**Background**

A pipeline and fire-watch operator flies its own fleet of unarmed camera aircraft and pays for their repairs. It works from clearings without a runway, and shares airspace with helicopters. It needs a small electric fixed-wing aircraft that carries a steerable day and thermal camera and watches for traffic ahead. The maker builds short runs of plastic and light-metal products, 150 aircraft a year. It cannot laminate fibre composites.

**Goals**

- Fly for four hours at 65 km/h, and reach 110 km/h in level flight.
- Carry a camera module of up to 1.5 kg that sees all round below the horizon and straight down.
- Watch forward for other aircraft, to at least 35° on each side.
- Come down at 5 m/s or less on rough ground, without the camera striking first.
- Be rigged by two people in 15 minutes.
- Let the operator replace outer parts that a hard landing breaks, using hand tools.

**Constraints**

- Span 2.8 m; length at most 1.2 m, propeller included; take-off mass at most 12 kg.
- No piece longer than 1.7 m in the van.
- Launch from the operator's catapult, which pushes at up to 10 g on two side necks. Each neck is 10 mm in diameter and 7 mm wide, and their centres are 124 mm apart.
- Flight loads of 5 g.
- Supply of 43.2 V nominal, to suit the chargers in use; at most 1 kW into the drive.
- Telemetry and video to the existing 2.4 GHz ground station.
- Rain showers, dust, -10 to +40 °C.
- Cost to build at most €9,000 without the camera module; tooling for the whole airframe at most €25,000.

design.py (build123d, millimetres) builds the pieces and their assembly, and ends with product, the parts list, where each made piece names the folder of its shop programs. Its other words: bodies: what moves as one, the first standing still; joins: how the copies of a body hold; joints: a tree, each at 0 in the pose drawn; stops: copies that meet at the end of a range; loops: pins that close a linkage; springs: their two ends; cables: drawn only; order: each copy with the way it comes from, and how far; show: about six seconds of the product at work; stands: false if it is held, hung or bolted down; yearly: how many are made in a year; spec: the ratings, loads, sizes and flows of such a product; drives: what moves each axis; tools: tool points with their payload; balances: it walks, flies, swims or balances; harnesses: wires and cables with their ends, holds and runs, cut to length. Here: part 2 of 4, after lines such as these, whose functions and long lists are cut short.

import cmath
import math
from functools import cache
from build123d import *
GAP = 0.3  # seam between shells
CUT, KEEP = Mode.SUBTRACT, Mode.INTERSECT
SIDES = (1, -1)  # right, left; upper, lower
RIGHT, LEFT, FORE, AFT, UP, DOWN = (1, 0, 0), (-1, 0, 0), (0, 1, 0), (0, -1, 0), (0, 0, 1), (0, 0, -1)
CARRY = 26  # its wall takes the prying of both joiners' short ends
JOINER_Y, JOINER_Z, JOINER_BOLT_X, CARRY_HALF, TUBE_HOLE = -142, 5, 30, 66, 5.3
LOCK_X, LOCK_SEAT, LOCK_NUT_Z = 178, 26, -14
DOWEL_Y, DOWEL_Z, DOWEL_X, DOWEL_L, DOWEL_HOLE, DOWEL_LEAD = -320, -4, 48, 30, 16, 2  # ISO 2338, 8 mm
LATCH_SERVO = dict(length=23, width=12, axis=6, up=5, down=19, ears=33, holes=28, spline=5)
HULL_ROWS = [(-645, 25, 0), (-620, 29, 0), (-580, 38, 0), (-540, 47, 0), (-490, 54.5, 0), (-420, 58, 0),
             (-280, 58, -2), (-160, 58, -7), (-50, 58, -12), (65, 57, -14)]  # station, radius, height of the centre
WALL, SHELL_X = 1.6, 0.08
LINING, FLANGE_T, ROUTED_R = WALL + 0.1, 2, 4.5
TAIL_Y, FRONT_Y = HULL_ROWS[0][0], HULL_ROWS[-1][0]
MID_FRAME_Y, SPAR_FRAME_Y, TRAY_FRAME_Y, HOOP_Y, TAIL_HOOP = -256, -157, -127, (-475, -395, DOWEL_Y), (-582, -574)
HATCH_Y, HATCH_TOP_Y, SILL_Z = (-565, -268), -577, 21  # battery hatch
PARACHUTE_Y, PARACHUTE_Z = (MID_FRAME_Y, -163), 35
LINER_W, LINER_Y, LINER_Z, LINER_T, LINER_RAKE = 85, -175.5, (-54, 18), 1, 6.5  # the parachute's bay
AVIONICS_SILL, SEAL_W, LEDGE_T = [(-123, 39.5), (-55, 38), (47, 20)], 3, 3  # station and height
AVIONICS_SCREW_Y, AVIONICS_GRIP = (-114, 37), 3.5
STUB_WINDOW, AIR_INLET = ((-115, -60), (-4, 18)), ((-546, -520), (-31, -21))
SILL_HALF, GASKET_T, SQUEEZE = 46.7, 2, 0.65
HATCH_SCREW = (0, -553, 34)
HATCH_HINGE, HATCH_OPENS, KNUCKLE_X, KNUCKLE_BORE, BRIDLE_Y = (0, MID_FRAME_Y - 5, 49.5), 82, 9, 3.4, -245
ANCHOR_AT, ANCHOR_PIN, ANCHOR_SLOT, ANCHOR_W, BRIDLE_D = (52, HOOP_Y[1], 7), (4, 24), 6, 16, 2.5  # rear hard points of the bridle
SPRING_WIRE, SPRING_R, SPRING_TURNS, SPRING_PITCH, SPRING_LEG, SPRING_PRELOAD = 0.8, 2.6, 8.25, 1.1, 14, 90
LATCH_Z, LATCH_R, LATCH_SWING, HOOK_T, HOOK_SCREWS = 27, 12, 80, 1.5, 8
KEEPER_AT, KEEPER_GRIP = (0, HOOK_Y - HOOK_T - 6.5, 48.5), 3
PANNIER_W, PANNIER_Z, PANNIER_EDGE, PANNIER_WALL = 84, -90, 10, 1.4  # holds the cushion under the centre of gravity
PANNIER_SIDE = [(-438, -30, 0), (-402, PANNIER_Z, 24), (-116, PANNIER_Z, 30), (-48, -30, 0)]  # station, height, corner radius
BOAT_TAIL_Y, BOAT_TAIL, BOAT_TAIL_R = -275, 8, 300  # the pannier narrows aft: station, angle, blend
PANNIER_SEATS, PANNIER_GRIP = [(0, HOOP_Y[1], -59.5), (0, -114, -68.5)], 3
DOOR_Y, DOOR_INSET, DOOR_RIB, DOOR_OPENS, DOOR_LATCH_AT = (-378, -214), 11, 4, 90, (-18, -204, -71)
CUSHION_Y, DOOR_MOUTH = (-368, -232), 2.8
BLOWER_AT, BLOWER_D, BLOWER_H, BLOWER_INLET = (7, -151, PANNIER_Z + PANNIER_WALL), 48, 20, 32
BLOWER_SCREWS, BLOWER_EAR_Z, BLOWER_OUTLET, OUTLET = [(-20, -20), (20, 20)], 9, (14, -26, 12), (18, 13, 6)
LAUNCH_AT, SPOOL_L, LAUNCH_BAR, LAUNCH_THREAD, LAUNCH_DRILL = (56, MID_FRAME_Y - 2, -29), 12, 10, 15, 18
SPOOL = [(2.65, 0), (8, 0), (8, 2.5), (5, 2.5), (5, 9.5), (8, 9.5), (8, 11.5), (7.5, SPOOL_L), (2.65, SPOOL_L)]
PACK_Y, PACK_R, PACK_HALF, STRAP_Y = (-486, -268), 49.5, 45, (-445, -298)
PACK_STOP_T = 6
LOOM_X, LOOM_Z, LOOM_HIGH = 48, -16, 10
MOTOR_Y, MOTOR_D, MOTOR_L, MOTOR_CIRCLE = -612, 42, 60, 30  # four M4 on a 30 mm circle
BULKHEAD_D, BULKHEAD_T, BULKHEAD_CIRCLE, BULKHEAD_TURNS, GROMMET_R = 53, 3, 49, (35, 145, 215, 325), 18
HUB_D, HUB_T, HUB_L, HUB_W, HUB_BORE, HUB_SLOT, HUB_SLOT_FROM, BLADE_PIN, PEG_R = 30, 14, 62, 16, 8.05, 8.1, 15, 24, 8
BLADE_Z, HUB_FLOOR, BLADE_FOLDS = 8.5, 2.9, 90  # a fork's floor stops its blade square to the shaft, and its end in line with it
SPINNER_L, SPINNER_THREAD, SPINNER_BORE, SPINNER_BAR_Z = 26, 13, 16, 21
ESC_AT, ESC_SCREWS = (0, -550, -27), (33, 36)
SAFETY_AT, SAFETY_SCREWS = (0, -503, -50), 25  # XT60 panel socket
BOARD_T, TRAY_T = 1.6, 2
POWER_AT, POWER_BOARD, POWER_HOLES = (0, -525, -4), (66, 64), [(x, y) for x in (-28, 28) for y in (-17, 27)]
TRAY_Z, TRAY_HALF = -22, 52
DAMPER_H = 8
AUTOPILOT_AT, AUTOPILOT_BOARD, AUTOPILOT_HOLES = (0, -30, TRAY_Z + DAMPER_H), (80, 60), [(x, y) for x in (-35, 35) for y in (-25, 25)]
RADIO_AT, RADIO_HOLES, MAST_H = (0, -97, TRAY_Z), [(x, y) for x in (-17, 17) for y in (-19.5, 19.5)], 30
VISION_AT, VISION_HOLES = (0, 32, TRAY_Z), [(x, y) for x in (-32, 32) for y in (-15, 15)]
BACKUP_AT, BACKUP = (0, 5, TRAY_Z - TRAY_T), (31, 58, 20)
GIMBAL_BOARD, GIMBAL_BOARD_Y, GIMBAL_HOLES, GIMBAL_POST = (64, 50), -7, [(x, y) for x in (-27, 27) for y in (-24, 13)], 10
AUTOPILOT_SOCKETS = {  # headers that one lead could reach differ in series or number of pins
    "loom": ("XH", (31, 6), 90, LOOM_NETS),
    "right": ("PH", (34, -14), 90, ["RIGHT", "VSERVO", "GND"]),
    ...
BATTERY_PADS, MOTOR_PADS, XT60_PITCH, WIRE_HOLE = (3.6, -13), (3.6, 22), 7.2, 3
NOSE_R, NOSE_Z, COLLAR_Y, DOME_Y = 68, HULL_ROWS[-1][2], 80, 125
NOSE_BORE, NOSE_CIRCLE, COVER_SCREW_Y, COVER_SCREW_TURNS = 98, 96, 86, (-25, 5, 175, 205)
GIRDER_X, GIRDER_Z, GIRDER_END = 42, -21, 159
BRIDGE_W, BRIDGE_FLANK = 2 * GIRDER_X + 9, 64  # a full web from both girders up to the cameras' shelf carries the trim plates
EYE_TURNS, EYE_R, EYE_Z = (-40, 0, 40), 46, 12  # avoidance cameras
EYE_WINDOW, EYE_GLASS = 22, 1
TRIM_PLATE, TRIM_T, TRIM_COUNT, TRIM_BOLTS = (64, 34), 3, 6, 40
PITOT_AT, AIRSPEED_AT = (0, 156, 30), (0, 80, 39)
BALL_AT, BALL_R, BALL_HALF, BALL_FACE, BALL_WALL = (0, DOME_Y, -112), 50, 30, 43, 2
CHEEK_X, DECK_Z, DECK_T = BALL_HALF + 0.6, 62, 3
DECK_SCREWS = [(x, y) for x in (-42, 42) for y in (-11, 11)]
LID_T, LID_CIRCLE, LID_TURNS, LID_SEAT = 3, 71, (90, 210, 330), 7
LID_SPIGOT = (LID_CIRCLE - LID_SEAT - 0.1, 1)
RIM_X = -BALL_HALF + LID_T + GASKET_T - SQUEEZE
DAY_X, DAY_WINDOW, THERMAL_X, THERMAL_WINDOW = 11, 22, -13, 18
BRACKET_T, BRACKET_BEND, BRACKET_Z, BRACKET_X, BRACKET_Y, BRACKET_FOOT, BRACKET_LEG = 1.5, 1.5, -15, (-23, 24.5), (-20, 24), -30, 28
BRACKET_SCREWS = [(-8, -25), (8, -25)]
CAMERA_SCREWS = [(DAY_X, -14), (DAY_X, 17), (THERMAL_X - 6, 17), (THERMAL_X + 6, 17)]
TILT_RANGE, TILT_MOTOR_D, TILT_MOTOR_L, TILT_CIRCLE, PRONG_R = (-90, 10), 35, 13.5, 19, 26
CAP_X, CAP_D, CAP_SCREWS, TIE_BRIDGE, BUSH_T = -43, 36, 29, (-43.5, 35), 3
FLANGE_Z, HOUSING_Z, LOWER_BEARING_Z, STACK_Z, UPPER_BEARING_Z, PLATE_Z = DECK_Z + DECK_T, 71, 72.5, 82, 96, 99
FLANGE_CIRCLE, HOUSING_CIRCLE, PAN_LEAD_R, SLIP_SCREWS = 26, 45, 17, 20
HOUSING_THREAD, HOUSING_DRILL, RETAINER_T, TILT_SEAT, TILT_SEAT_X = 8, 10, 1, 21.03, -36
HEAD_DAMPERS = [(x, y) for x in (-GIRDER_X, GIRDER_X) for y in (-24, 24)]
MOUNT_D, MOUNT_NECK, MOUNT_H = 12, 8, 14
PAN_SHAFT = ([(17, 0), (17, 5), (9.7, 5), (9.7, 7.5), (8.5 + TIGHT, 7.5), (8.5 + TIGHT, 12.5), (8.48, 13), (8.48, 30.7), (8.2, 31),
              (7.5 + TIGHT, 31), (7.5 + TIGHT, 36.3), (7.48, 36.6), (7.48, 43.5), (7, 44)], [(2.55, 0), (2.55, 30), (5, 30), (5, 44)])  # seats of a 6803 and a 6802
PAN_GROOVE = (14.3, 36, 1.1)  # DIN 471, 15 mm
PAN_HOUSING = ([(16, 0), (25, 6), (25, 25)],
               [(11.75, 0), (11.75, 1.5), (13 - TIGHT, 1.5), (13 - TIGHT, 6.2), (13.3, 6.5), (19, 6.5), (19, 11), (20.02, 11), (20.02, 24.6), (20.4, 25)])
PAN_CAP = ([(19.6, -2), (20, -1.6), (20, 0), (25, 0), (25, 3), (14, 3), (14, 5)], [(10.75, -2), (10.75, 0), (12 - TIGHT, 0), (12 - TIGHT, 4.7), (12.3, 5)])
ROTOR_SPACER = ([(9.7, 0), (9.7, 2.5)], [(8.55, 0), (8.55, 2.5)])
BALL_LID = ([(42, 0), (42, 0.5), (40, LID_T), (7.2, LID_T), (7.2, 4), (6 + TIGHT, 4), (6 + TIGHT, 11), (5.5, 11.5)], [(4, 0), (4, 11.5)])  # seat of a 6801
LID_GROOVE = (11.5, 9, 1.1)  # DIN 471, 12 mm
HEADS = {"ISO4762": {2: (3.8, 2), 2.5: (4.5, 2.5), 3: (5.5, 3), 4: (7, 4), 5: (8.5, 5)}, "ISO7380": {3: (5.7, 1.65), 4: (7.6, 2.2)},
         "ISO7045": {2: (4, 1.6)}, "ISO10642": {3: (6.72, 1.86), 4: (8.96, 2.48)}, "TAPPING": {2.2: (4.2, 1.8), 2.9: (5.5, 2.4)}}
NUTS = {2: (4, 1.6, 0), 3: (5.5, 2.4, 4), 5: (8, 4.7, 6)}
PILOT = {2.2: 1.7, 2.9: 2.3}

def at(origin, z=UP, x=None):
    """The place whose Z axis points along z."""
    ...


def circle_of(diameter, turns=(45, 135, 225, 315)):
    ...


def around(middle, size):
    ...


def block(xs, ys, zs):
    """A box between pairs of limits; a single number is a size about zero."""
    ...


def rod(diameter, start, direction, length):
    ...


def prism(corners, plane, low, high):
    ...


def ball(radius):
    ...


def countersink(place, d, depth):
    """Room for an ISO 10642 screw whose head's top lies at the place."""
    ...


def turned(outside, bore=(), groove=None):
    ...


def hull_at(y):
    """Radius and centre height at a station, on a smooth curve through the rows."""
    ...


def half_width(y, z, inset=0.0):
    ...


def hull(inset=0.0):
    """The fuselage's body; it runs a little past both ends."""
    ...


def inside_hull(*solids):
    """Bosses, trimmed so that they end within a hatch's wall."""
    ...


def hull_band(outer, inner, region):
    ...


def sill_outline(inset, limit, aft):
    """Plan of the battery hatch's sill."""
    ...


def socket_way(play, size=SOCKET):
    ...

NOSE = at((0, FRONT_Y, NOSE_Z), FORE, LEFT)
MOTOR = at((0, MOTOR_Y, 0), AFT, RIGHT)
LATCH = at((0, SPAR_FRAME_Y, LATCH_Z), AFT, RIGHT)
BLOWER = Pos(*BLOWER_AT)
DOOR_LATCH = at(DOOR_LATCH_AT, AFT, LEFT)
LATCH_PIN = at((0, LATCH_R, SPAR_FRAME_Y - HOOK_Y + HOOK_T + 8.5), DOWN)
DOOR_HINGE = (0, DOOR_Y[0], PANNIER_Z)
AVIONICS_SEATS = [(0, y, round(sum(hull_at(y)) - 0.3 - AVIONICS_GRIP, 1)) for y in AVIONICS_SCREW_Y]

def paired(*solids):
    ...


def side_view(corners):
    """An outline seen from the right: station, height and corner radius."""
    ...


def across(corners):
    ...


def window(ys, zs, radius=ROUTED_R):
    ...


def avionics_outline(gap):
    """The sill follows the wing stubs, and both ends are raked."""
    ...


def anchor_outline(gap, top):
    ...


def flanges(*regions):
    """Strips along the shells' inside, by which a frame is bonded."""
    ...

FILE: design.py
def avionics_plan(inset):
    """What lies under the avionics hatch, within its edge."""
    (rear, rear_z), knee, (front, front_z) = AVIONICS_SILL
    rows = [(rear + inset - 1, rear_z), knee, ((knee[0] + front) / 2, (knee[1] + front_z) / 2), (front - inset, front_z)]
    right = [(half_width(y, z, WALL) - inset, y) for y, z in rows]
    return prism(right + [(-x, y) for x, y in right[::-1]], Plane.XY, 0, 70)


def pannier_boss(seat):
    """Stands through the belly, with the hole for an insert."""
    return rod(10, seat, UP, 12), rod(5, seat, UP, 9)


def make_nose_ring():
    """Flange for the nose, with the rails of the avionics tray."""
    with BuildPart() as ring:
        add([block(130, (FRONT_Y - 4, FRONT_Y), 160), *flanges(block(130, (FRONT_Y - 14, FRONT_Y - 2), 160))])
        add(NOSE * rod(NOSE_BORE, (0, 0, 0), DOWN, 5), mode=CUT)
        add([NOSE * rod(12, (x, y, 0), DOWN, 9) for x, y in circle_of(NOSE_CIRCLE)])
        add([NOSE * rod(5, (x, y, 0), DOWN, 9) for x, y in circle_of(NOSE_CIRCLE)], mode=CUT)
        add(paired(block((TRAY_HALF - 3, 70), (TRAY_FRAME_Y + 12, FRONT_Y - 2), around(TRAY_Z - 0.85, 6))))
        add(block(2 * (TRAY_HALF + GAP), (TRAY_FRAME_Y, FRONT_Y), (TRAY_Z - TRAY_T, TRAY_Z + GAP)), mode=CUT)
        add(hull(LINING), mode=KEEP)
    return ring.part


def servo_seat(latch):
    """Bosses for a latch servo's ears; and its window and pilot holes."""
    middle = LATCH_SERVO["axis"] - LATCH_SERVO["length"] / 2
    ears = [(x, 0, 0) for x in around(middle, LATCH_SERVO["holes"])]
    room = block(around(middle, LATCH_SERVO["length"] + 0.5), LATCH_SERVO["width"] + 0.5, 18)
    return [latch * rod(7, p, DOWN, 8) for p in ears], [latch * room, *(latch * rod(PILOT[2.2], p, DOWN, 8) for p in ears)]


def make_spar_frame():
    """Two bulkheads with the sleeve of the carry-through between them, the latch servo's seat and the pannier's front boss."""
    (bosses, holes), (boss, insert), (_, seat_y, seat_z) = servo_seat(LATCH), pannier_boss(PANNIER_SEATS[1]), PANNIER_SEATS[1]
    with BuildPart() as frame:
        add([block(130, (SPAR_FRAME_Y, SPAR_FRAME_Y + 2), 160), block(130, (TRAY_FRAME_Y - 2, TRAY_FRAME_Y), 160)])
        add([block(130, (SPAR_FRAME_Y + 1, TRAY_FRAME_Y - 1), around(JOINER_Z, CARRY + 4)), *flanges(block(130, (SPAR_FRAME_Y + 1, TRAY_FRAME_Y - 1), (26, 80)))])
        add([socket_way(0.3, CARRY), block(44, around(TRAY_FRAME_Y, 6), (21, 37)), *paired(rod(5.5, (JOINER_BOLT_X, SPAR_FRAME_Y, JOINER_Z), FORE, 31))], mode=CUT)
        add(rod(10, (LOOM_X, SPAR_FRAME_Y, LOOM_Z), FORE, TRAY_FRAME_Y - SPAR_FRAME_Y), mode=CUT)
        add([*bosses, block(8, (TRAY_FRAME_Y - 1, seat_y), (seat_z, seat_z + 12))])
        add(hull(LINING), mode=KEEP)
        add(boss)
        add([*holes, insert], mode=CUT)
    return frame.part


def raked(grow, xs):
    """What lies behind the sloping rear face of the parachute's bay."""
    foot, head = (MID_FRAME_Y + LINER_RAKE + grow, LINER_Z[0] - 1), (MID_FRAME_Y + grow, 32)
    return prism([(MID_FRAME_Y - 1, foot[1]), foot, head, (MID_FRAME_Y - 1, head[1])], Plane.YZ, *xs)


def make_parachute_frame():
    """Bulkhead with the sleeve of the launch bar and the parachute's liner; its arch lies behind the bay and carries the hinge."""
    (lug_x, lug_y, lug_z), (_, hinge_y, hinge_z) = LAUNCH_AT, HATCH_HINGE
    arch, spring_seat = (HATCH_Y[1] + 0.5, PARACHUTE_Y[0]), hinge_y - SPRING_R - SPRING_WIRE / 2
    with BuildPart() as frame:
        add(block(LINER_W + 2 * LINER_T, (MID_FRAME_Y - 1, LINER_Y + LINER_T), (-80, LINER_Z[1])))
        add([block(LINER_W, (MID_FRAME_Y - 2, LINER_Y), 200), *paired(rod(18, (JOINER_BOLT_X, LINER_Y - 1, JOINER_Z), FORE, 4))], mode=CUT)
        add([block(130, (MID_FRAME_Y - 2, MID_FRAME_Y), 160), *flanges(block(130, (arch[0], arch[1] - 1), 160))])
        add(paired(block((11, 13), (MID_FRAME_Y - 1, LINER_Y), (-80, LINER_Z[0])), raked(0, (11, 13)), raked(0, (29, 31))))  # skids and runners
        add([*block(130, around(lug_y, 50), around(lug_z, 24)).cut(hull(5)).solids(), rod(LAUNCH_BAR + 3, LAUNCH_AT, LEFT, 2 * lug_x)])
        add([block(34, (arch[0], arch[1] - 0.5), (hinge_z - 4.5, 70)), block(16, (arch[0], arch[1] - 0.5), (hinge_z - SPRING_LEG - 3, hinge_z))])
        add(hull(), mode=KEEP)
        add(block(140, (lug_y - 30, LINER_Y + 5), (-90, SILL_Z + 0.1)).cut(hull(LINING)).solids(), mode=CUT)
        add(paired(rod(16, LAUNCH_AT, LEFT, 13)))
        add([rod(LAUNCH_BAR + 0.2, LAUNCH_AT, LEFT, 2 * lug_x), rod(8, (LOOM_X, arch[0], LOOM_HIGH), FORE, 14)], mode=CUT)
        add(paired(block(around(KNUCKLE_X, 4.6), (hinge_y - 4.2, hinge_y + 6), (hinge_z - 5, 70))), mode=CUT)
        add(block(2 * KNUCKLE_X, (spring_seat, hinge_y + 6), (hinge_z - 5, hinge_z + 3.4)), mode=CUT)
        add(block(around(SPRING_TURNS * SPRING_PITCH / 2, 3), (spring_seat, hinge_y + 6), (hinge_z - SPRING_LEG - 1, hinge_z)), mode=CUT)  # for the spring's leg
        add(block(70, (hinge_y - 1.5, hinge_y + 6), (hinge_z, 70)) - rod(9.8, (-40, hinge_y, hinge_z), RIGHT, 80), mode=CUT)  # room for the hatch's rear edge
        add([rod(3.2, (-15, hinge_y, hinge_z), RIGHT, 50), rod(2, HATCH_HINGE, LEFT, 40)], mode=CUT)  # for the pin, and the drift that drives it out
    return frame.part


def make_battery_cradle():
    """Sill of the hatch on three hoops, with saddles for the battery tray, sockets for the wing dowels and the bridle's rear hard points."""
    sill, (pin_x, pin_y, pin_z), (boss, insert) = (HATCH_Y[0] + 1, HATCH_Y[1]), ANCHOR_AT, pannier_boss(PANNIER_SEATS[0])
    dowel, mouth = at((DOWEL_X - 1.5, DOWEL_Y, DOWEL_Z), RIGHT), hull_at(DOWEL_Y)[0] - DOWEL_X + 1
    socket = dowel * turned([(0, 0), (4.1, 0), (4.1, mouth - DOWEL_LEAD), (4.1 + DOWEL_LEAD, mouth), (0, mouth)])
    with BuildPart() as pocket:
        with BuildSketch(Plane.XZ.offset(-pin_y)) as section:
            Polygon((pin_x - 4.8, pin_z - 5.5), (70, pin_z - 5.5), (70, SILL_Z + 23), (pin_x - 4.8, pin_z + 3), align=None)
            fillet(section.vertices().group_by(Axis.X)[0], 4.5)
        extrude(amount=ANCHOR_SLOT / 2, both=True)
    with BuildPart() as cradle:
        add(block(130, sill, (SILL_Z - 6, SILL_Z)))
        add([block(130, around(y, 12 if y == HOOP_Y[0] else 20), (-80, SILL_Z)) for y in HOOP_Y])
        add(hull(LINING + FLANGE_T), mode=CUT)
        add(block(130, sill, (SILL_Z - 2, SILL_Z)) - prism(sill_outline(4, SILL_HALF, HATCH_Y[0] + 8), Plane.XY, SILL_Z - 3, SILL_Z + 1))
        add([block(130, around(y, 4), (-80, -PACK_HALF - TRAY_T)) for y in HOOP_Y] + paired(block((PACK_HALF + 1, 65), around(pin_y, 36), (pin_z - 10, SILL_Z))))
        add(hull(LINING), mode=KEEP)
        add(paired((hull() & across(anchor_outline(0, SILL_Z + 6)) & block((pin_x - 2, 70), 1000, (-20, SILL_Z))).solid()))
        add([boss, *paired(dowel * rod(DOWEL_HOLE - 2 * GAP, (0, 0, 0), UP, mouth))])
        add([insert, *paired(socket, pocket.part, rod(ANCHOR_PIN[0] + 0.15, (pin_x, pin_y + ANCHOR_PIN[1] / 2, pin_z), AFT, 31))], mode=CUT)
    return cradle.part


def make_tail_frame():
    """Seat of the motor bulkhead, with a trough that carries controller, power board, safety socket and the battery's stop."""
    esc_posts = [(ESC_AT[0] + x, ESC_AT[1] + y, ESC_AT[2]) for x in around(0, ESC_SCREWS[0]) for y in around(0, ESC_SCREWS[1])]
    board_posts = [(x, POWER_AT[1] + y, POWER_AT[2]) for x, y in POWER_HOLES]
    (_, safety_y, safety_z), aft, stop = SAFETY_AT, MOTOR_Y - 7, (PACK_Y[0] - PACK_STOP_T, PACK_Y[0])
    with BuildPart() as frame:
        add([block(130, (aft, PACK_Y[0]), (-80, POWER_AT[2] + 8)), block(130, TAIL_HOOP, 130)])
        add([block(140, around(y + 3, 2.5), AIR_INLET[1]) for y in range(*AIR_INLET[0], 5)[:-1]], mode=CUT)  # grilles behind the air inlets
        add(hull(LINING + FLANGE_T), mode=CUT)
        add([block(130, (aft, MOTOR_Y), 130), block(130, stop, (-80, 8)) - block(POWER_BOARD[0] + 4, stop, (-26, 20))])
        add([MOTOR * rod(MOTOR_D + 1, (0, 0, 0), UP, 8), *(MOTOR * rod(4, (x, y, 0), UP, 6) for x, y in circle_of(BULKHEAD_CIRCLE, BULKHEAD_TURNS))], mode=CUT)
        add([MOTOR * rod(17, (x, y, 0), UP, 7) for x, y in circle_of(2 * GROMMET_R, (0, 90, 180, 270))], mode=CUT)
        add([MOTOR * rod(9.5, (x, y, 0), DOWN, 11) for x, y in circle_of(BULKHEAD_CIRCLE, BULKHEAD_TURNS)], mode=CUT)  # room for the bulkhead's ears
        add([block(12, (TAIL_HOOP[0], HATCH_SCREW[1] + 6), (HATCH_SCREW[2] - 8, HATCH_SCREW[2])), block(12, TAIL_HOOP, (HATCH_SCREW[2] - 1, 60))])
        add([rod(8, p, DOWN, 30) for p in esc_posts] + [block((x - math.copysign(4, x), 2.5 * x), around(y, 8), (z - 8, z)) for x, y, z in board_posts])
        add([rod(5, HATCH_SCREW, DOWN, 8), *(rod(4, p, DOWN, 6) for p in esc_posts + board_posts)], mode=CUT)
        add(block(41, around(safety_y, 24), (-70, safety_z + 8.5)))
        add(hull(LINING), mode=KEEP)
        add(hull() & across(window(around(safety_y, 20), (-75, safety_z + 3))))
        add([block(35, around(safety_y, 17), (-70, safety_z)), block(17, around(safety_y, 10), (-70, -30))], mode=CUT)
        add([rod(PILOT[2.9], (x, safety_y, safety_z), UP, 9) for x in around(0, SAFETY_SCREWS)], mode=CUT)
    return frame.part


def make_battery_hatch():
    seat, (rear, front) = SILL_Z + GASKET_T - SQUEEZE, HATCH_Y
    with BuildPart() as hatch:
        add(hull_band(0, WALL, across([(front, seat, 0), (rear + GAP, seat, ROUTED_R), (HATCH_TOP_Y + 0.5, 70, 0), (front, 70, 0)])))
        for y in (-340, -420, -500):
            add(hull_band(1, 3.5, block(130, around(y, 2), (seat + 3, 70))))  # hoops
        for xs in ((-33, -21), (21, 33)):
            add(hull_band(1, 6.2, block(xs, (front - 10, front - 0.5), (30, 70))))
            add(hull_band(LINING + FLANGE_T + GAP, 6, block((xs[0] + 1, xs[1] - 1), (front - 3, front + 4), (30, 70))))  # tongues
        add(inside_hull(rod(12, HATCH_SCREW, UP, 20)))
        add([rod(4.4, HATCH_SCREW, UP, 20), rod(8, Vector(HATCH_SCREW) + (0, 0, 7), UP, 20)], mode=CUT)
    return hatch.part


def make_hatch_gasket():
    """Keeps spray off the sill; the bay itself is open to the tail's cooling air."""
    with BuildPart() as gasket:
        add(prism(sill_outline(0.2, 60, HATCH_Y[0] + 4), Plane.XY, 0, GASKET_T))
        add(prism(sill_outline(4, SILL_HALF, HATCH_Y[0] + 8), Plane.XY, 0, GASKET_T), mode=CUT)
    return gasket.part


def make_avionics_hatch():
    with BuildPart() as hatch:
        add(hull_band(0, WALL, across(avionics_outline(GAP))))
        add(inside_hull(*(rod(10, seat, UP, 8) for seat in AVIONICS_SEATS)))
        add(hull_band(1, 5, block(2, (AVIONICS_SCREW_Y[0] + 6, AVIONICS_SCREW_Y[1] - 6), (20, 70))))  # spine
        add([countersink(Pos(*seat) * Pos(0, 0, AVIONICS_GRIP), 3, 4) for seat in AVIONICS_SEATS], mode=CUT)
    return hatch.part


def make_avionics_sill():
    """Bonded under the opening's edge, which it stiffens; its sunk ledge bears the seal, and two lugs take the hatch's screws."""
    ledge = WALL + GASKET_T - SQUEEZE
    with BuildPart() as sill:
        add(hull_band(LINING, ledge + LEDGE_T, (avionics_plan(-5) & block(130, (TRAY_FRAME_Y + GAP, FRONT_Y - 14 - GAP), 140)).solid()))
        add([*avionics_plan(-0.5).cut(hull(ledge)).solids(), avionics_plan(SEAL_W + 0.5)], mode=CUT)
        for (_, y, z), (end, _) in zip(AVIONICS_SEATS, AVIONICS_SILL[::2]):
            add([block(10, (y, end), (z - 6, z)), rod(10, (0, y, z), DOWN, 6)])
            add(rod(4, (0, y, z), DOWN, 6), mode=CUT)
    return sill.part


def make_avionics_seal():
    """Foam tape, stuck on the sill's ledge."""
    with BuildPart() as seal:
        add(hull_band(WALL - SQUEEZE, WALL + GASKET_T - SQUEEZE, avionics_plan(0.5)))
        add(avionics_plan(SEAL_W + 0.5), mode=CUT)
    return seal.part


def make_parachute_hatch():
    (rear, front), (_, hinge_y, hinge_z) = PARACHUTE_Y, HATCH_HINGE
    sill = lambda y: SILL_Z + (PARACHUTE_Z - SILL_Z) * (y - rear) / (front - rear)
    with BuildPart() as hatch:
        add(hull_band(0, WALL, across([(rear + 0.5, 60, 0), (rear + 0.5, sill(rear + 0.5), 0), (front - 2, sill(front - 2), ROUTED_R), (front, 60, 0)])))
        for x in around(0, 2 * KNUCKLE_X):
            add([rod(7, (x - 2, hinge_y, hinge_z), RIGHT, 4), block(around(x, 4), (hinge_y, rear + 14), (hinge_z - 2, hinge_z + 2.5))])
        add(inside_hull(block(2 * KNUCKLE_X + 4, (rear + 2, rear + 14), (hinge_z + 2, 70)), block(12, around(KEEPER_AT[1], 10), (KEEPER_AT[2], 70))))
        add(block(2 * KNUCKLE_X - 4, (rear, rear + 14), (hinge_z, hinge_z + SPRING_R + SPRING_WIRE / 2)), mode=CUT)  # seat of the spring's leg
        add([rod(KNUCKLE_BORE, (-20, hinge_y, hinge_z), RIGHT, 40), countersink(Pos(*KEEPER_AT) * Pos(0, 0, KEEPER_GRIP), 3, 4)], mode=CUT)
        add(block(40, (hinge_y - 5, hinge_y), around(hinge_z, KNUCKLE_BORE)), mode=CUT)  # open knuckles: once upright, the hatch leaves with the pilot chute
        add(block(130, around(BRIDLE_Y, 8), (0, sill(BRIDLE_Y) + 4)), mode=CUT)  # ways for the bridle's rear legs
        x, z = half_width(front - 4, sill(front - 4), WALL) - GAP, sill(front - 8)
        lip = prism([(x - 3, z - 7), (x, z - 1), (x, z + 10), (x - 4.5, z + 10), (x - 4.5, z - 7)], Plane.XZ, 4 - front, 12 - front)
        add(inside_hull(*paired(lip)))  # tapered lips centre the hatch between the sills
    return hatch.part


def make_latch_keeper():
    """Hangs under the parachute hatch, and holds the pin that the hook catches."""
    drop = LATCH_Z + LATCH_R - KEEPER_AT[2]
    with BuildPart() as keeper:
        add(block(10, 8, (drop - 4, 0)))
        fillet(keeper.edges().filter_by(Axis.Y).group_by(Axis.Z)[0], 4)
        add([rod(4, (0, 0, 0), DOWN, 6), rod(3.2, (0, 4, drop), AFT, 6)], mode=CUT)
    return keeper.part


def make_hatch_spring():
    """Coiled about Z; one leg lies on the frame, the other under the hatch."""
    high = SPRING_TURNS * SPRING_PITCH
    with BuildPart() as spring:
        with BuildSketch(Plane.XY.offset(-SPRING_WIRE / 2 - 0.01)):
            Circle(SPRING_R + SPRING_WIRE / 2 + 0.01)
            Circle(SPRING_R - SPRING_WIRE / 2 - 0.01, mode=CUT)
        extrude(amount=high + SPRING_WIRE + 0.02)
        add([rod(SPRING_WIRE, (SPRING_R, 0, 0), AFT, SPRING_LEG), rod(SPRING_WIRE, (0, SPRING_R, high), LEFT, SPRING_LEG)])
    return spring.part


def make_latch_hook():
    with BuildPart() as hook:
        with BuildSketch():
            Circle(LATCH_R + 5)
            Polygon((0, 0), (20, 8), (20, 20), (-7, 20), align=None, mode=KEEP)
            with BuildLine(mode=Mode.PRIVATE) as track:
                CenterArc((0, 0), LATCH_R - 0.5, 82, 60)
            SlotArc(track.line.edge(), 4.1, mode=CUT)
            with Locations(*circle_of(2 * LATCH_R - 1, [113])):
                RegularPolygon(4.2, 4, rotation=23, mode=CUT)  # lead-in
            Circle(8.5)
            with Locations(*circle_of(HOOK_SCREWS, (0, 180))):
                Circle(1.1, mode=CUT)
        extrude(amount=HOOK_T)
    return hook.part


def pannier_plan(inset):
    """What lies between the pannier's sides."""
    half, rear = PANNIER_W / 2 - inset, PANNIER_SIDE[0][0] - 2
    tail = half - (BOAT_TAIL_Y - rear) * math.tan(math.radians(BOAT_TAIL))
    right = [(tail, rear, 0), (half, BOAT_TAIL_Y, BOAT_TAIL_R), (half, 0, 0)]
    return Solid.extrude(side_view(right + [(-x, y, radius) for x, y, radius in right[::-1]]), (0, 0, -100))


def pannier_body(inset):
    with BuildPart() as body:
        with BuildSketch(Plane.YZ):
            add(side_view(PANNIER_SIDE))
            if inset:
                offset(amount=-inset)
        extrude(amount=PANNIER_W, both=True)
        add(pannier_plan(inset), mode=KEEP)
        fillet(body.edges().filter_by(Axis.Y).group_by(Axis.Z)[0], PANNIER_EDGE - inset)
    return body.part


def make_pannier():
    """Belly fairing, on two screws: the cushion's bay, with the door's latch and the blower ahead of it."""
    floor, (_, hinge_y, hinge_z), latch_y = BLOWER_AT[2], DOOR_HINGE, DOOR_LATCH_AT[1]
    bosses, holes = servo_seat(DOOR_LATCH)
    with BuildPart() as room:
        add(pannier_body(PANNIER_WALL))
        add([block((-50, 6), (latch_y, latch_y + 2), (-95, -20)), *bosses, *(rod(11, seat, DOWN, 40) for seat in PANNIER_SEATS)], mode=CUT)
        add([BLOWER * rod(7, (x, y, BLOWER_EAR_Z), DOWN, 12) for x, y in BLOWER_SCREWS], mode=CUT)
        add(paired(block((0, 50), (hinge_y + 10, DOOR_Y[1] - 10), (-95, floor + 1.4)) - pannier_plan(DOOR_INSET + 2)), mode=CUT)  # the door shuts against these ledges
    with BuildPart() as pannier:
        add(pannier_body(0))
        add(room.part, mode=CUT)
        add(hull(-0.1), mode=CUT)
        add([block(100, 1000, (-38, 0)), pannier_plan(DOOR_INSET) & block(PANNIER_W, DOOR_Y, (-95, floor))], mode=CUT)
        add([rod(7, (-17, hinge_y, hinge_z), RIGHT, 34), block(12, (hinge_y - 4, hinge_y), (hinge_z - 6, floor))])  # hinge, and the door's stop
        add(block(6, (PANNIER_SEATS[0][1], hinge_y - 1), (floor - 0.5, floor + 8)))
        add([*paired(block(around(KNUCKLE_X, 4.6), around(hinge_y, 8.4), around(hinge_z, 10))), rod(3.2, (-15, hinge_y, hinge_z), RIGHT, 60)], mode=CUT)
        add([*holes, *(BLOWER * rod(PILOT[2.9], (x, y, BLOWER_EAR_Z), DOWN, 8.5) for x, y in BLOWER_SCREWS)], mode=CUT)
        for seat in PANNIER_SEATS:
            add([rod(4.4, seat, DOWN, 5), rod(8.4, Vector(seat) - (0, 0, PANNIER_GRIP), DOWN, 40)], mode=CUT)
        with BuildSketch(Plane(BLOWER_AT)):
            with GridLocations(5.5, 1, 6, 1):
                Rectangle(4, BLOWER_INLET)
            Circle(BLOWER_INLET / 2, mode=KEEP)
        extrude(amount=-3, mode=CUT)  # the blower's grille
    return pannier.part


def make_cushion_door():
    """A hook holds its front. Its knuckles clip onto their pin; the filling cushion levers it off over its stop, and it stays on its lanyard."""
    floor, (_, hinge_y, hinge_z), catch = BLOWER_AT[2], DOOR_HINGE, DOOR_LATCH * LATCH_PIN
    with BuildPart() as door:
        add(pannier_plan(DOOR_INSET + 0.5) & block(PANNIER_W, (hinge_y + 4, DOOR_Y[1] - 0.5), (PANNIER_Z, floor)))
        ends = [(-KNUCKLE_X, hinge_y + 5), (DOOR_LATCH_AT[0], catch.position.Y + 1)]  # of a rib
        add(paired(prism([(x + side, y) for side in SIDES for x, y in ends[::side]], Plane.XY, floor, floor + DOOR_RIB)))
        for x in around(0, 2 * KNUCKLE_X):
            add([rod(7, (x - 2, hinge_y, hinge_z), RIGHT, 4), block(around(x, 4), (hinge_y, hinge_y + 9), (PANNIER_Z, floor + 2))])
        add(block(around(catch.position.X, 10), around(catch.position.Y + 3, 6), (floor, catch.position.Z + 4)))  # keeper
        add([rod(KNUCKLE_BORE, (-15, hinge_y, hinge_z), RIGHT, 60), block(30, around(hinge_y, DOOR_MOUTH), (hinge_z - 5, hinge_z))], mode=CUT)
        add([catch * rod(3.2, (0, 0, 0), UP, 7), rod(2, (KNUCKLE_X - 4, hinge_y + 13, floor + 1.5), RIGHT, 10)], mode=CUT)  # for the latch pin and the lanyard
    return door.part


@cache
def make_spool():
    """Launch lug, and anchor of the parachute's bridle."""
    return turned(SPOOL)


def make_launch_bar():
    """Runs across the fuselage, and takes the moments of both launch lugs."""
    length = 2 * LAUNCH_AT[0]
    with BuildPart() as bar:
        Cylinder(LAUNCH_BAR / 2, length)
        for side in SIDES:
            add([rod(d, (0, 0, side * length / 2), (0, 0, -side), depth) for d, depth in ((5, LAUNCH_THREAD), (4.2, LAUNCH_DRILL))], mode=CUT)
    return bar.part


def make_battery_tray():
    with BuildPart() as tray:
        with BuildSketch():
            RectangleRounded(38, PACK_Y[1] - PACK_Y[0] - 16, 4)
            with GridLocations(1, 80, 1, 2):
                SlotOverall(50, 16, rotation=90, mode=CUT)
        extrude(amount=TRAY_T)
    return tray.part


def make_battery_pad():
    with BuildPart() as pad:
        with BuildSketch():
            RectangleRounded(72, 42, 10)
        extrude(amount=MID_FRAME_Y - 2 - PACK_Y[1])
    return pad.part


def make_avionics_tray():
    with BuildPart() as tray:
        with BuildSketch():
            with Locations((0, (TRAY_FRAME_Y + FRONT_Y) / 2)):
                RectangleRounded(2 * TRAY_HALF, FRONT_Y - TRAY_FRAME_Y - 0.2, 6)
            for (_, y0, _), holes in ((AUTOPILOT_AT, AUTOPILOT_HOLES), (RADIO_AT, RADIO_HOLES), (VISION_AT, VISION_HOLES)):
                with Locations(*[(x, y0 + y) for x, y in holes]):
                    Circle(1.7, mode=CUT)
            with Locations(AUTOPILOT_AT[:2]):
                RectangleRounded(50, 36, 6, mode=CUT)
            with Locations((-42, AUTOPILOT_AT[1])):
                RectangleRounded(12, 36, 4, mode=CUT)  # way for the leads of blower and backup battery
            with Locations((AUTOPILOT_SOCKETS["door"][1][0] + 4, -68)):
                RectangleRounded(16, 12, 4, mode=CUT)  # way for the door servo's lead
            with Locations(*[(x, BACKUP_AT[1]) for x in around(0, BACKUP[0] + 2.4)]):
                Rectangle(2.4, 12, mode=CUT)  # for the backup battery's strap
        extrude(amount=TRAY_T)
    return tray.part


def make_motor_bulkhead():
    with BuildPart() as bulkhead:
        with BuildSketch():
            Circle(BULKHEAD_D / 2)
            with Locations(*circle_of(BULKHEAD_CIRCLE, BULKHEAD_TURNS)):
                Circle(4.2)
            with Locations((0, 0), *circle_of(2 * GROMMET_R, (0, 90, 180, 270))):
                Circle(6, mode=CUT)
            with Locations(*circle_of(MOTOR_CIRCLE)):
                Circle(2.15, mode=CUT)
            with Locations(*circle_of(BULKHEAD_CIRCLE, BULKHEAD_TURNS)):
                Circle(1.65, mode=CUT)
        extrude(amount=BULKHEAD_T)
    return bulkhead.part


def make_propeller_hub():
    with BuildPart() as hub:
        with BuildSketch() as plan:
            Circle(HUB_D / 2)
            RectangleRounded(HUB_L, HUB_W, 1)
            fillet([v for v in plan.vertices() if abs(v.X) < HUB_D / 2], 4)
            Circle(HUB_BORE / 2, mode=CUT)
            with Locations((0, PEG_R), (0, -PEG_R)):
                Circle(1.55, mode=CUT)
        extrude(amount=HUB_T)
        with BuildSketch(Plane.XY.offset(HUB_FLOOR)):
            with Locations(*[(s * HUB_L / 2, 0) for s in SIDES]):
                SlotOverall(HUB_L - 2 * HUB_SLOT_FROM, HUB_SLOT)
        extrude(amount=HUB_T, mode=CUT)
        add([rod(3.1, (s * BLADE_PIN, -HUB_W, BLADE_Z), FORE, 2 * HUB_W) for s in SIDES], mode=CUT)
    return hub.part


SPINNER_NOSE = [(HUB_D / 2, 4), (12.4, 15.2), (5, 24), (2.7, 25.5), (0, SPINNER_L)]  # two arcs


def make_spinner():
    with BuildPart() as spinner:
        with BuildSketch(Plane.XZ):
            with BuildLine():
                Polyline(SPINNER_NOSE[-1], (0, SPINNER_BORE + 2), (3.4, SPINNER_BORE), (3.4, SPINNER_THREAD), (4, SPINNER_THREAD), (4, 0), (HUB_D / 2, 0), SPINNER_NOSE[0])
                ThreePointArc(*SPINNER_NOSE[:3])
                ThreePointArc(*SPINNER_NOSE[2:])
            make_face()
        revolve(axis=Axis.Z)
        add(rod(3, (-HUB_D, 0, SPINNER_BAR_Z), RIGHT, 2 * HUB_D), mode=CUT)  # for a tommy bar
    return spinner.part


# ================================================================ nose pieces
HEAD = Pos(*BALL_AT)
COVER_SCREWS = [Pos(0, COVER_SCREW_Y, NOSE_Z) * Rot(0, -t, 0) * at((NOSE_R, 0, 0), RIGHT) for t in COVER_SCREW_TURNS]
EYES = [Pos(0, DOME_Y, EYE_Z) * Rot(0, 0, t) * at((0, EYE_R, 0), FORE, LEFT) for t in EYE_TURNS]
EYE_SCREWS = [(-6.2, 6.2), (6.2, 6.2)]
EYE_WINDOWS = [Pos(0, DOME_Y, NOSE_Z) * Rot(0, 0, t) * Rot(math.degrees(math.asin((EYE_Z - NOSE_Z) / NOSE_R)), 0, 0) * at((0, NOSE_R - 1 - EYE_GLASS, 0), FORE) for t in EYE_TURNS]
COVER_RIM = 2.4  # wall under the countersunk screws


def nose_turned(corners):
    """Turned about the nose's axis, from radii and stations."""
    return at((0, 0, NOSE_Z), FORE, DOWN) * turned(corners)


def yoke_room():
    return HEAD * rod(2 * BALL_R + 3, (0, 0, 0), UP, FLANGE_Z + 4)

def make_nose_frame():
    spigot = NOSE_R - COVER_RIM - 0.15
    with BuildPart() as frame:
        add(nose_turned([(NOSE_BORE / 2, FRONT_Y), (HULL_ROWS[-1][1], FRONT_Y), (NOSE_R, COLLAR_Y - 6), (NOSE_R, COLLAR_Y), (spigot, COLLAR_Y), (spigot, COLLAR_Y + 11),
                         (spigot - 1, COLLAR_Y + 12), (spigot - 2.5, COLLAR_Y + 12), (spigot - 2.5, COLLAR_Y - 6), (56, FRONT_Y + 4), (NOSE_BORE / 2, FRONT_Y + 4)]))
        chin = nose_turned([(spigot - 1, COLLAR_Y), (NOSE_R, COLLAR_Y), (NOSE_R, 108), (spigot - 1, 108)])
        add(chin & block(2 * BALL_R + 2.4, (0, 200), (-100, NOSE_Z)))
        add([NOSE * rod(12, (x, y, 0), UP, 4) for x, y in circle_of(NOSE_CIRCLE)])
        girder = [(FRONT_Y, GIRDER_Z - 16), (GIRDER_END, GIRDER_Z - 10), (GIRDER_END, GIRDER_Z), (FRONT_Y + 27, GIRDER_Z), (FRONT_Y, GIRDER_Z + 20)]
        add(paired(prism(girder, Plane.YZ, *around(GIRDER_X, 10))))
        add(paired(block((GIRDER_X, 52), (FRONT_Y, FRONT_Y + 4), (GIRDER_Z - 14, GIRDER_Z + 20))))
        gusset = prism([(GIRDER_X, FRONT_Y + 1), (52, FRONT_Y + 1), (66, COLLAR_Y - 6), (66, COLLAR_Y + 10), (GIRDER_X, DOME_Y - 10)], Plane.XY, GIRDER_Z - 13, GIRDER_Z)
        add(paired((gusset & nose_turned([(0, FRONT_Y), (55, FRONT_Y), (spigot - 1, COLLAR_Y - 7), (spigot - 1, DOME_Y), (0, DOME_Y)])).solid()))  # tie the girders into the collar
        add(block(32, (FRONT_Y + 4, AIRSPEED_AT[1]), around(AIRSPEED_AT[2], 8)) & nose_turned([(0, FRONT_Y), (55, FRONT_Y), (66, COLLAR_Y - 6), (66, 90), (0, 90)]))
        add(yoke_room(), mode=CUT)
        add([NOSE * rod(4.4, (x, y, 0), UP, 5) for x, y in circle_of(NOSE_CIRCLE)], mode=CUT)
        add([rod(4, (x, DOME_Y + y, GIRDER_Z), DOWN, 8) for x, y in HEAD_DAMPERS], mode=CUT)
        add(paired(rod(4, (GIRDER_X, GIRDER_END, GIRDER_Z - 5), AFT, 6.5), rod(PILOT[2.2], Vector(AIRSPEED_AT) + (12, 0, 0), AFT, 6)), mode=CUT)
        add([p * rod(8, (0, 0, -COVER_RIM - 0.5), DOWN, 5) for p in COVER_SCREWS])
        add([p * rod(4, (0, 0, 0), DOWN, 10) for p in COVER_SCREWS], mode=CUT)
    return frame.part


def make_nose_cover():
    inner, rim = NOSE_R - WALL, NOSE_R - COVER_RIM
    with BuildPart() as cover:
        with BuildSketch(Plane(origin=(0, 0, NOSE_Z), x_dir=DOWN, z_dir=RIGHT)):
            with BuildLine():
                Polyline((inner, DOME_Y), (inner, COLLAR_Y + 16), (rim, COLLAR_Y + 12), (rim, COLLAR_Y + 0.1), (NOSE_R, COLLAR_Y + 0.1), (NOSE_R, DOME_Y))
                CenterArc((0, DOME_Y), NOSE_R, 0, 90)
                CenterArc((0, DOME_Y), inner, 0, 90)
                Line((0, DOME_Y + inner), (0, DOME_Y + NOSE_R))
            make_face()
        revolve(axis=Axis((0, 0, NOSE_Z), FORE))
        with BuildSketch(Plane.XY.offset(NOSE_Z - 30)):
            with Locations((0, DOME_Y - 50)):
                SlotCenterToCenter(100, 2 * BALL_R + 3, rotation=90)
        extrude(amount=-50, mode=CUT)
        add([p * Solid.make_cone(EYE_WINDOW / 2 + 2, EYE_WINDOW / 2 + 3, 1.2, Plane.XY.offset(-1)) for p in EYE_WINDOWS])  # seats of the windows
        add([p * rod(d, (0, 0, z), UP, 6) for p in EYE_WINDOWS for d, z in ((EYE_WINDOW + 0.3, 0), (EYE_WINDOW - 3, -2))], mode=CUT)
        add([rod(6.6, PITOT_AT, FORE, 60), *(countersink(p, 3, 4) for p in COVER_SCREWS)], mode=CUT)
    return cover.part


def make_sensor_bridge():
    shelf = EYE_Z - 8.5
    with BuildPart() as bridge:
        with BuildSketch(Plane.XZ.offset(-GIRDER_END)):
            with Locations((0, GIRDER_Z - 5)):
                RectangleRounded(BRIDGE_W, 10, 3)
                Rectangle(BRIDGE_W, 5, align=(Align.CENTER, Align.MIN))
                for pitch in (2 * GIRDER_X, TRIM_BOLTS):
                    with GridLocations(pitch, 1, 2, 1):
                        Circle(1.7, mode=CUT)
            with Locations((0, GIRDER_Z)):
                Trapezoid(BRIDGE_W, shelf - GIRDER_Z - 1, BRIDGE_FLANK, align=(Align.CENTER, Align.MIN))
        extrude(amount=-3)
        with BuildSketch(Plane(origin=(0, DOME_Y, shelf))):
            Circle(EYE_R + 5)
            Circle(EYE_R - 11, mode=CUT)
            Polygon((0, 0), (80, 62), (-80, 62), align=None, mode=KEEP)
        extrude(amount=-3)
        add([p * block(19, (-10, 10), (0, 2.5)) for p in EYES])
        add([p * rod(12.3, (0, 0, 0), UP, 3) for p in EYES] + [p * rod(2.3, (x, y, 0), UP, 3) for p in EYES for x, y in EYE_SCREWS], mode=CUT)
        add(prism([(PITOT_AT[1], EYE_Z + 9), (DOME_Y + EYE_R + 2.5, EYE_Z + 9), (DOME_Y + EYE_R + 2.5, EYE_Z + 12), (PITOT_AT[1] + 10, PITOT_AT[2]), PITOT_AT[1:]], Plane.YZ, -3, 3))
        add(rod(10, PITOT_AT, FORE, 10))
        add(rod(6.1, PITOT_AT, FORE, 30), mode=CUT)
    return bridge.part


@cache
def make_trim_plate():
    with BuildPart() as plate:
        with BuildSketch():
            with Locations((0, 7)):
                RectangleRounded(*TRIM_PLATE, 10)
            with GridLocations(TRIM_BOLTS, 1, 2, 1):
                Circle(1.7, mode=CUT)
        extrude(amount=TRIM_T)
    return plate.part


# ================================================================ camera head pieces
TILT_MOTOR = at((BALL_HALF, 0, 0), RIGHT, FORE)
LID = at((LID_T - BALL_HALF, 0, 0), LEFT, AFT)


def make_ball_shell():
    floor = BALL_HALF - 3
    with BuildPart() as shell:
        add(ball(BALL_R) & block((RIM_X, BALL_HALF), (-60, BALL_FACE), 120))
        add(ball(BALL_R - BALL_WALL) & block((RIM_X + 3, floor), (-60, BALL_FACE - 3), 120), mode=CUT)
        add(rod(LID_CIRCLE + 3, (RIM_X, 0, 0), RIGHT, 4), mode=CUT)
        add([rod(9, (RIM_X, y, z), RIGHT, 6) for y, z in circle_of(LID_CIRCLE, LID_TURNS)])
        add([rod(LID_SEAT, (RIM_X, y, z), LEFT, GASKET_T - SQUEEZE) for y, z in circle_of(LID_CIRCLE, LID_TURNS)])  # hard seats, which also centre the lid
        add([rod(4, (LID_T - BALL_HALF, y, z), RIGHT, 8) for y, z in circle_of(LID_CIRCLE, LID_TURNS)], mode=CUT)
        for x, window in ((DAY_X, DAY_WINDOW), (THERMAL_X, THERMAL_WINDOW)):
            add([rod(window + 0.2, (x, BALL_FACE, 0), AFT, 1.5), rod(window - 3, (x, BALL_FACE, 0), AFT, 4)], mode=CUT)
        add([rod(8, (BRACKET_X[1], y, z), RIGHT, 3) for y, z in BRACKET_SCREWS])
        add([rod(4, (BRACKET_X[1], y, z), RIGHT, 4.5) for y, z in BRACKET_SCREWS], mode=CUT)
        add([TILT_MOTOR * rod(2.8, (x, y, 0), DOWN, 4) for x, y in circle_of(TILT_CIRCLE)], mode=CUT)
        add(rod(4, (BALL_HALF, 0, -PRONG_R), RIGHT, 3))  # stop prong
    return shell.part


def make_ball_lid():
    with BuildPart() as lid:
        add(turned(*BALL_LID, LID_GROOVE))
        add(turned([(LID_SPIGOT[0] / 2, -LID_SPIGOT[1]), (LID_SPIGOT[0] / 2, 0)], [(BALL_LID[1][0][0], -LID_SPIGOT[1]), BALL_LID[1][0]]))
        add([countersink(Pos(x, y, LID_T), 3, 5) for x, y in circle_of(LID_CIRCLE, LID_TURNS)], mode=CUT)
    return lid.part


def make_cable_bush():
    """Grips the cameras' leads, and seals the trunnion."""
    with BuildPart() as bush:
        with BuildSketch():
            Circle(BALL_LID[1][0][0])
            Circle(1.35, mode=CUT)
        extrude(amount=BUSH_T)
    return bush.part


def make_ball_gasket():
    with BuildPart() as gasket:
        with BuildSketch():
            Circle(BALL_LID[0][0][0])
            Circle(LID_CIRCLE / 2 + 1.5, mode=CUT)
            with Locations(*circle_of(LID_CIRCLE, LID_TURNS)):
                Circle(LID_SEAT / 2 + 0.1, mode=CUT)
        extrude(amount=GASKET_T)
    return gasket.part


def make_camera_bracket():
    outer = BRACKET_BEND + BRACKET_T
    x, z = BRACKET_X[1] - outer, BRACKET_Z - outer
    with BuildPart() as bracket:
        with BuildSketch(Plane.XZ):
            with Locations((x, z)):
                Circle(outer)
                Circle(BRACKET_BEND, mode=CUT)
                Rectangle(outer, outer, align=Align.MIN, mode=KEEP)
        extrude(amount=BRACKET_LEG / 2, both=True)
        add(block((x - 2, x), BRACKET_LEG, (BRACKET_Z - BRACKET_T, BRACKET_Z)))
        add(block((BRACKET_X[0], x - 2), BRACKET_Y, (BRACKET_Z - BRACKET_T, BRACKET_Z)))
        add(block((BRACKET_X[1] - BRACKET_T, BRACKET_X[1]), BRACKET_LEG, (BRACKET_FOOT, z)))
        add([rod(2.3, (u, v, BRACKET_Z), DOWN, 2) for u, v in CAMERA_SCREWS] + [rod(3.3, (BRACKET_X[1], u, v), LEFT, 2) for u, v in BRACKET_SCREWS], mode=CUT)
    return bracket.part


@cache
def yoke_body():
    with BuildPart() as body:
        with BuildSketch(Plane.YZ):
            with BuildLine():
                Polyline((BALL_R, 0), (BALL_R, DECK_Z), (0, DECK_Z), (0, -BALL_R))
                CenterArc((0, 0), BALL_R, -90, 90)
            make_face()
        revolve(axis=Axis.Z)
    return body.part


@cache
def cheek_blank():
    """The right half of the yoke: a hollow cheek, and a skirt over the ball."""
    with BuildPart() as cheek:
        add(yoke_body() & block((GAP / 2, 60), 120, 140))
        add(block(2 * CHEEK_X, 120, (-60, 30)), mode=CUT)
        room = rod(2 * (BALL_R - BALL_WALL), (0, 0, 21), UP, DECK_Z)
        add(room & block(2 * CHEEK_X, 120, (32, 90)), mode=CUT)
        add(ball(BALL_R + 0.8) & block(2 * CHEEK_X, 120, 120), mode=CUT)
        add(room & block((CHEEK_X + BALL_WALL, 60), 120, 180), mode=CUT)
        add([rod(12, (x, y, DECK_Z), DOWN, 8) for x, y in DECK_SCREWS if x > 0])
        add([rod(4, (x, y, DECK_Z), DOWN, 8) for x, y in DECK_SCREWS if x > 0], mode=CUT)
        add(block((25, 36), 14, (DECK_Z - 16, DECK_Z)), mode=CUT)  # cable way
    return cheek.part


def make_motor_cheek():
    with BuildPart() as cheek:
        add(cheek_blank())
        add([TILT_MOTOR * rod(TILT_MOTOR_D + 1.2, (0, 0, 0), UP, TILT_MOTOR_L), block((CHEEK_X, BALL_HALF + TILT_MOTOR_L), 8, (0, 26))], mode=CUT)
        for x, y in circle_of(TILT_CIRCLE):
            add([TILT_MOTOR * rod(2.8, (x, y, 0), UP, 25), TILT_MOTOR * rod(5, (x, y, TILT_MOTOR_L + 2.5), UP, 10)], mode=CUT)
        with BuildSketch(Plane.YZ.offset(BALL_HALF)):
            with BuildLine(mode=Mode.PRIVATE) as track:
                CenterArc((0, 0), PRONG_R, TILT_RANGE[0] - 92, TILT_RANGE[1] - TILT_RANGE[0] + 4)
            SlotArc(track.line.edge(), 5)
        extrude(amount=3.6, mode=CUT)  # groove for the stop prong
    return cheek.part


def trunnion_room():
    return [rod(22, (-37.5, 0, 0), LEFT, 9.7), block((-46.5, -38.5), 7, (0, 23))]


def make_bearing_cheek():
    with BuildPart() as cheek:
        add(cheek_blank().mirror(Plane.YZ))
        add([rod(TILT_SEAT, (TILT_SEAT_X, 0, 0), RIGHT, 6), rod(19.2, (-BALL_HALF, 0, 0), LEFT, 10)], mode=CUT)  # seat of a 6801
        add([*trunnion_room(), rod(CAP_D + 2 * GAP, (CAP_X, 0, 0), LEFT, 10)], mode=CUT)
        add(block((1 - BALL_R, TIE_BRIDGE[0]), 3, around(TIE_BRIDGE[1], 10)) - block((BALL_WALL - BALL_R - 0.1, TIE_BRIDGE[0] - 2), 4, around(TIE_BRIDGE[1], 5)))
        add([rod(PILOT[2.2], (CAP_X, y, 0), RIGHT, 7) for y in around(0, CAP_SCREWS)], mode=CUT)
    return cheek.part


def make_cheek_cap():
    with BuildPart() as cap:
        add(yoke_body() & rod(CAP_D, (CAP_X, 0, 0), LEFT, 10))
        add(trunnion_room(), mode=CUT)
        for y in around(0, CAP_SCREWS):
            add([rod(2.5, (CAP_X, y, 0), LEFT, 10), rod(4.6, (CAP_X - 2, y, 0), LEFT, 10)], mode=CUT)
    return cap.part


def make_yoke_deck():
    with BuildPart() as deck:
        with BuildSketch():
            Circle(BALL_R)
            Circle(7, mode=CUT)
            with Locations(*DECK_SCREWS, *circle_of(FLANGE_CIRCLE)):
                Circle(1.65, mode=CUT)
        extrude(amount=DECK_T)
    return deck.part


def make_pan_shaft():
    with BuildPart() as shaft:
        add(turned(*PAN_SHAFT, PAN_GROOVE))
        add([rod(3, (x, y, 0), UP, 5) for x, y in circle_of(FLANGE_CIRCLE)], mode=CUT)
    return shaft.part


def make_pan_housing():
    top = PAN_HOUSING[0][-1][1]
    with BuildPart() as housing:
        add(turned(*PAN_HOUSING))
        for x, y in circle_of(HOUSING_CIRCLE):
            add([rod(2.5, (x, y, top), DOWN, HOUSING_THREAD), rod(2.05, (x, y, top), DOWN, HOUSING_DRILL)], mode=CUT)
    return housing.part


def make_pan_cap():
    with BuildPart() as cap:
        add(turned(*PAN_CAP))
        add([rod(2.8, (x, y, 0), UP, 3) for x, y in circle_of(HOUSING_CIRCLE)] + [rod(4, (0, -PAN_LEAD_R, -2), UP, 5)], mode=CUT)
    return cap.part


def make_bearing_retainer():
    """Holds the upper bearing's outer ring down."""
    with BuildPart() as retainer:
        with BuildSketch():
            Circle(25.5)
            Circle(11.2, mode=CUT)
            with Locations((0, -PAN_LEAD_R)):
                Circle(2.5, mode=CUT)
            with Locations(*circle_of(HOUSING_CIRCLE)):
                Circle(1.4, mode=CUT)
        extrude(amount=RETAINER_T)
    return retainer.part


def make_rotor_spacer():
    return turned(*ROTOR_SPACER)


def make_camera_plate():
    with BuildPart() as plate:
        with BuildSketch():
            RectangleRounded(2 * GIRDER_X + 14, 62, 7)
            with GridLocations(2 * GIRDER_X + 12, 1, 2, 1):
                RectangleRounded(26, 30, 6, mode=CUT)
            Circle(14.2, mode=CUT)
            with Locations((0, 2 - PAN_LEAD_R)):
                SlotCenterToCenter(4, 6, rotation=90, mode=CUT)
            with Locations(*circle_of(HOUSING_CIRCLE)):
                Circle(1.4, mode=CUT)
            with Locations(*HEAD_DAMPERS):
                Circle(MOUNT_NECK / 2, mode=CUT)
            with Locations(*GIMBAL_HOLES):
                Circle(1.7, mode=CUT)
        extrude(amount=TRAY_T)
    return plate.part


# ================================================================ circuit boards
def bare_board(size, holes, middle=(0, 0)):
    with BuildPart() as board:
        with BuildSketch():
            with Locations(middle):
                RectangleRounded(*size, 3)
            with Locations(*holes):
                Circle(1.6, mode=CUT)
        extrude(amount=BOARD_T)
    return board.part


def make_power_board():
    with BuildPart() as board:
        add(bare_board(POWER_BOARD, POWER_HOLES))
        add([rod(WIRE_HOLE, (x + step, y, 0), UP, BOARD_T) for x, y in (BATTERY_PADS, MOTOR_PADS) for step in (0, XT60_PITCH)], mode=CUT)
    return board.part


def make_autopilot_board():
    return bare_board(AUTOPILOT_BOARD, AUTOPILOT_HOLES)


def make_gimbal_board():
    with BuildPart() as board:
        add(bare_board(GIMBAL_BOARD, GIMBAL_HOLES, (0, GIMBAL_BOARD_Y)))
        with BuildSketch():
            Circle(4.4)
            with GridLocations(SLIP_SCREWS, 1, 2, 1):
                Circle(1.1)
            with Locations((0, -PAN_LEAD_R - 10)):
                SlotCenterToCenter(20, 6, rotation=90)  # for the pan motor's leads
        extrude(amount=BOARD_T, mode=CUT)
    return board.part


# ================================================================ standard parts
def pin(diameter, length):
    edge = diameter / 10
    return turned([(0, 0), (diameter / 2 - edge, 0), (diameter / 2, edge), (diameter / 2, length - edge), (diameter / 2 - edge, length), (0, length)])


def ring(bore, outside, width):
    with BuildPart() as piece:
        add(turned([(bore / 2, 0), (outside / 2, 0), (outside / 2, width), (bore / 2, width)]))
        chamfer(piece.edges().filter_by(GeomType.CIRCLE), 0.3)
    return piece.part


def screw(standard, d, length):
    head, high = HEADS[standard][d]
    r, top = head / 2, 0 if standard == "ISO10642" else high
    crown = {"ISO4762": [(d / 2, 0), (r, 0), (r, 0.9 * high), (0.9 * r, high)], "ISO10642": [(d / 2, -high), (r, 0)]}
    dome = [(d / 2, 0), (r, 0), (r, 0.25 * high), (0.82 * r, 0.7 * high), (0.5 * r, high)]
    with BuildPart() as piece:
        add(turned([(0, -length), (0.38 * d, -length), (d / 2, 0.12 * d - length), *crown.get(standard, dome), (0, top)]))
        with BuildSketch(Plane.XY.offset(top)):
            RegularPolygon(0.45 * r, 6)
        extrude(amount=-0.55 * high, mode=CUT)
    return piece.part


def make_standoff(length):
    """M3, with a thread in each end."""
    flats, depth, up = NUTS[3][0], min(length / 2, 8), (Align.CENTER, Align.CENTER, Align.MIN)
    with BuildPart() as standoff:
        Cylinder(0.59 * flats, length, align=up)
        chamfer(standoff.edges().filter_by(GeomType.CIRCLE), 0.08 * flats)
        with BuildSketch():
            RegularPolygon(flats / 2, 6, major_radius=False, rotation=30)
        extrude(amount=length, mode=KEEP)
        with Locations((0, 0, 0), (0, 0, length - depth)):
            Cylinder(1.5, depth, align=up, mode=CUT)
    return standoff.part


def hexagon(d, height, collar=0.0):
    with BuildPart() as piece:
        with BuildSketch():
            RegularPolygon(NUTS[d][0] / 2, 6, major_radius=False)
        extrude(amount=height)
        if collar:
            add(rod(0.94 * NUTS[d][0], (0, 0, 0), UP, collar))
        Cylinder(d / 2, 100, mode=CUT)
    return piece.part


@cache
def make_standard(designation):
    standard, size = designation.split()[:2]
    d, *length = (float(v) for v in size.lstrip("M").split("x"))
    if standard in HEADS:
        return screw(standard, d, *length)
    if standard == "INSERT":
        return turned([(d / 2, 0), (d / 2, -length[0]), (d / 2 + 0.5, -length[0]), (d / 2 + 0.5, 0)])
    if standard == "ROD":
        return turned([(0, 0), (0, -length[0]), (d / 2, -length[0]), (d / 2, 0)])
    if standard in ("ISO4032", "ISO10511"):
        return hexagon(d, NUTS[d][1], NUTS[d][2] * (standard == "ISO10511"))
    return pin(d, *length)


def make_inner_ring(bore):
    """Ball bearings of the 68 series."""
    return ring(bore, bore + 2.9, 5)


def make_outer_ring(bore):
    return ring(bore + 3.3, bore + 9, 5)


def make_circlip(groove, lug):
    """DIN 471."""
    with BuildPart() as clip:
        with BuildSketch():
            Circle(groove / 2 + 1.8)
            with Locations(*circle_of(groove + lug, (248, 292))):
                Circle(lug / 2 - 0.05)
                Circle(0.85, mode=CUT)
            Circle(groove / 2, mode=CUT)
            Rectangle(2, groove, align=(Align.CENTER, Align.MAX), mode=CUT)
        extrude(amount=1)
    return clip.part


def make_wing_screw():
    """DIN 316, M5."""
    with BuildPart() as piece:
        add(turned([(0, LOCK_NUT_Z - LOCK_SEAT), (2.5, LOCK_NUT_Z - LOCK_SEAT), (2.5, 0), (5.5, 0), (4.5, 6.5), (0, 6.5)]))
        with BuildSketch(Plane.XZ):
            Polygon((-4, 1), (4, 1), (10, 6), (6, 9), (0, 5), (-6, 9), (-10, 6), align=None)
            with Locations((-9, 9), (9, 9)):
                Circle(4)
        extrude(amount=1.4, both=True)
    return piece.part


def make_thumb_screw():
    """DIN 653, M4."""
    with BuildPart() as piece:
        add(turned([(0, -8), (2, -8), (2, 0), (8, 0), (8, 3), (7.5, 3.5), (0, 3.5)]))
        with PolarLocations(8, 24):
            Cylinder(0.4, 10, mode=CUT)
    return piece.part


def make_damper():
    return turned([(0, -6), (1.5, -6), (1.5, 0), (4, 0), (4, 1), (3.4, DAMPER_H / 2), (4, DAMPER_H - 1), (4, DAMPER_H), (1.5, DAMPER_H), (1.5, DAMPER_H + 6), (0, DAMPER_H + 6)])


def make_head_damper():
    """The plate lies in its groove and a screw goes through its sleeve, so the rubber is only ever pressed."""
    r, neck, top = MOUNT_D / 2, MOUNT_NECK / 2, DAMPER_H + TRAY_T
    return turned([(r, 0), (r, DAMPER_H), (neck, DAMPER_H), (neck, top), (r, top), (r, MOUNT_H)], [(1.6, 0), (1.6, MOUNT_H)])


def make_lead_sleeve():
    return turned([(1.5, 0), (2, 0), (2, 9), (1.5, 9)])


def make_grommet():
    return turned([(4, -5), (8, -5), (8, -BULKHEAD_T), (6, -BULKHEAD_T), (6, 0), (8, 0), (8, 2), (4, 2)])
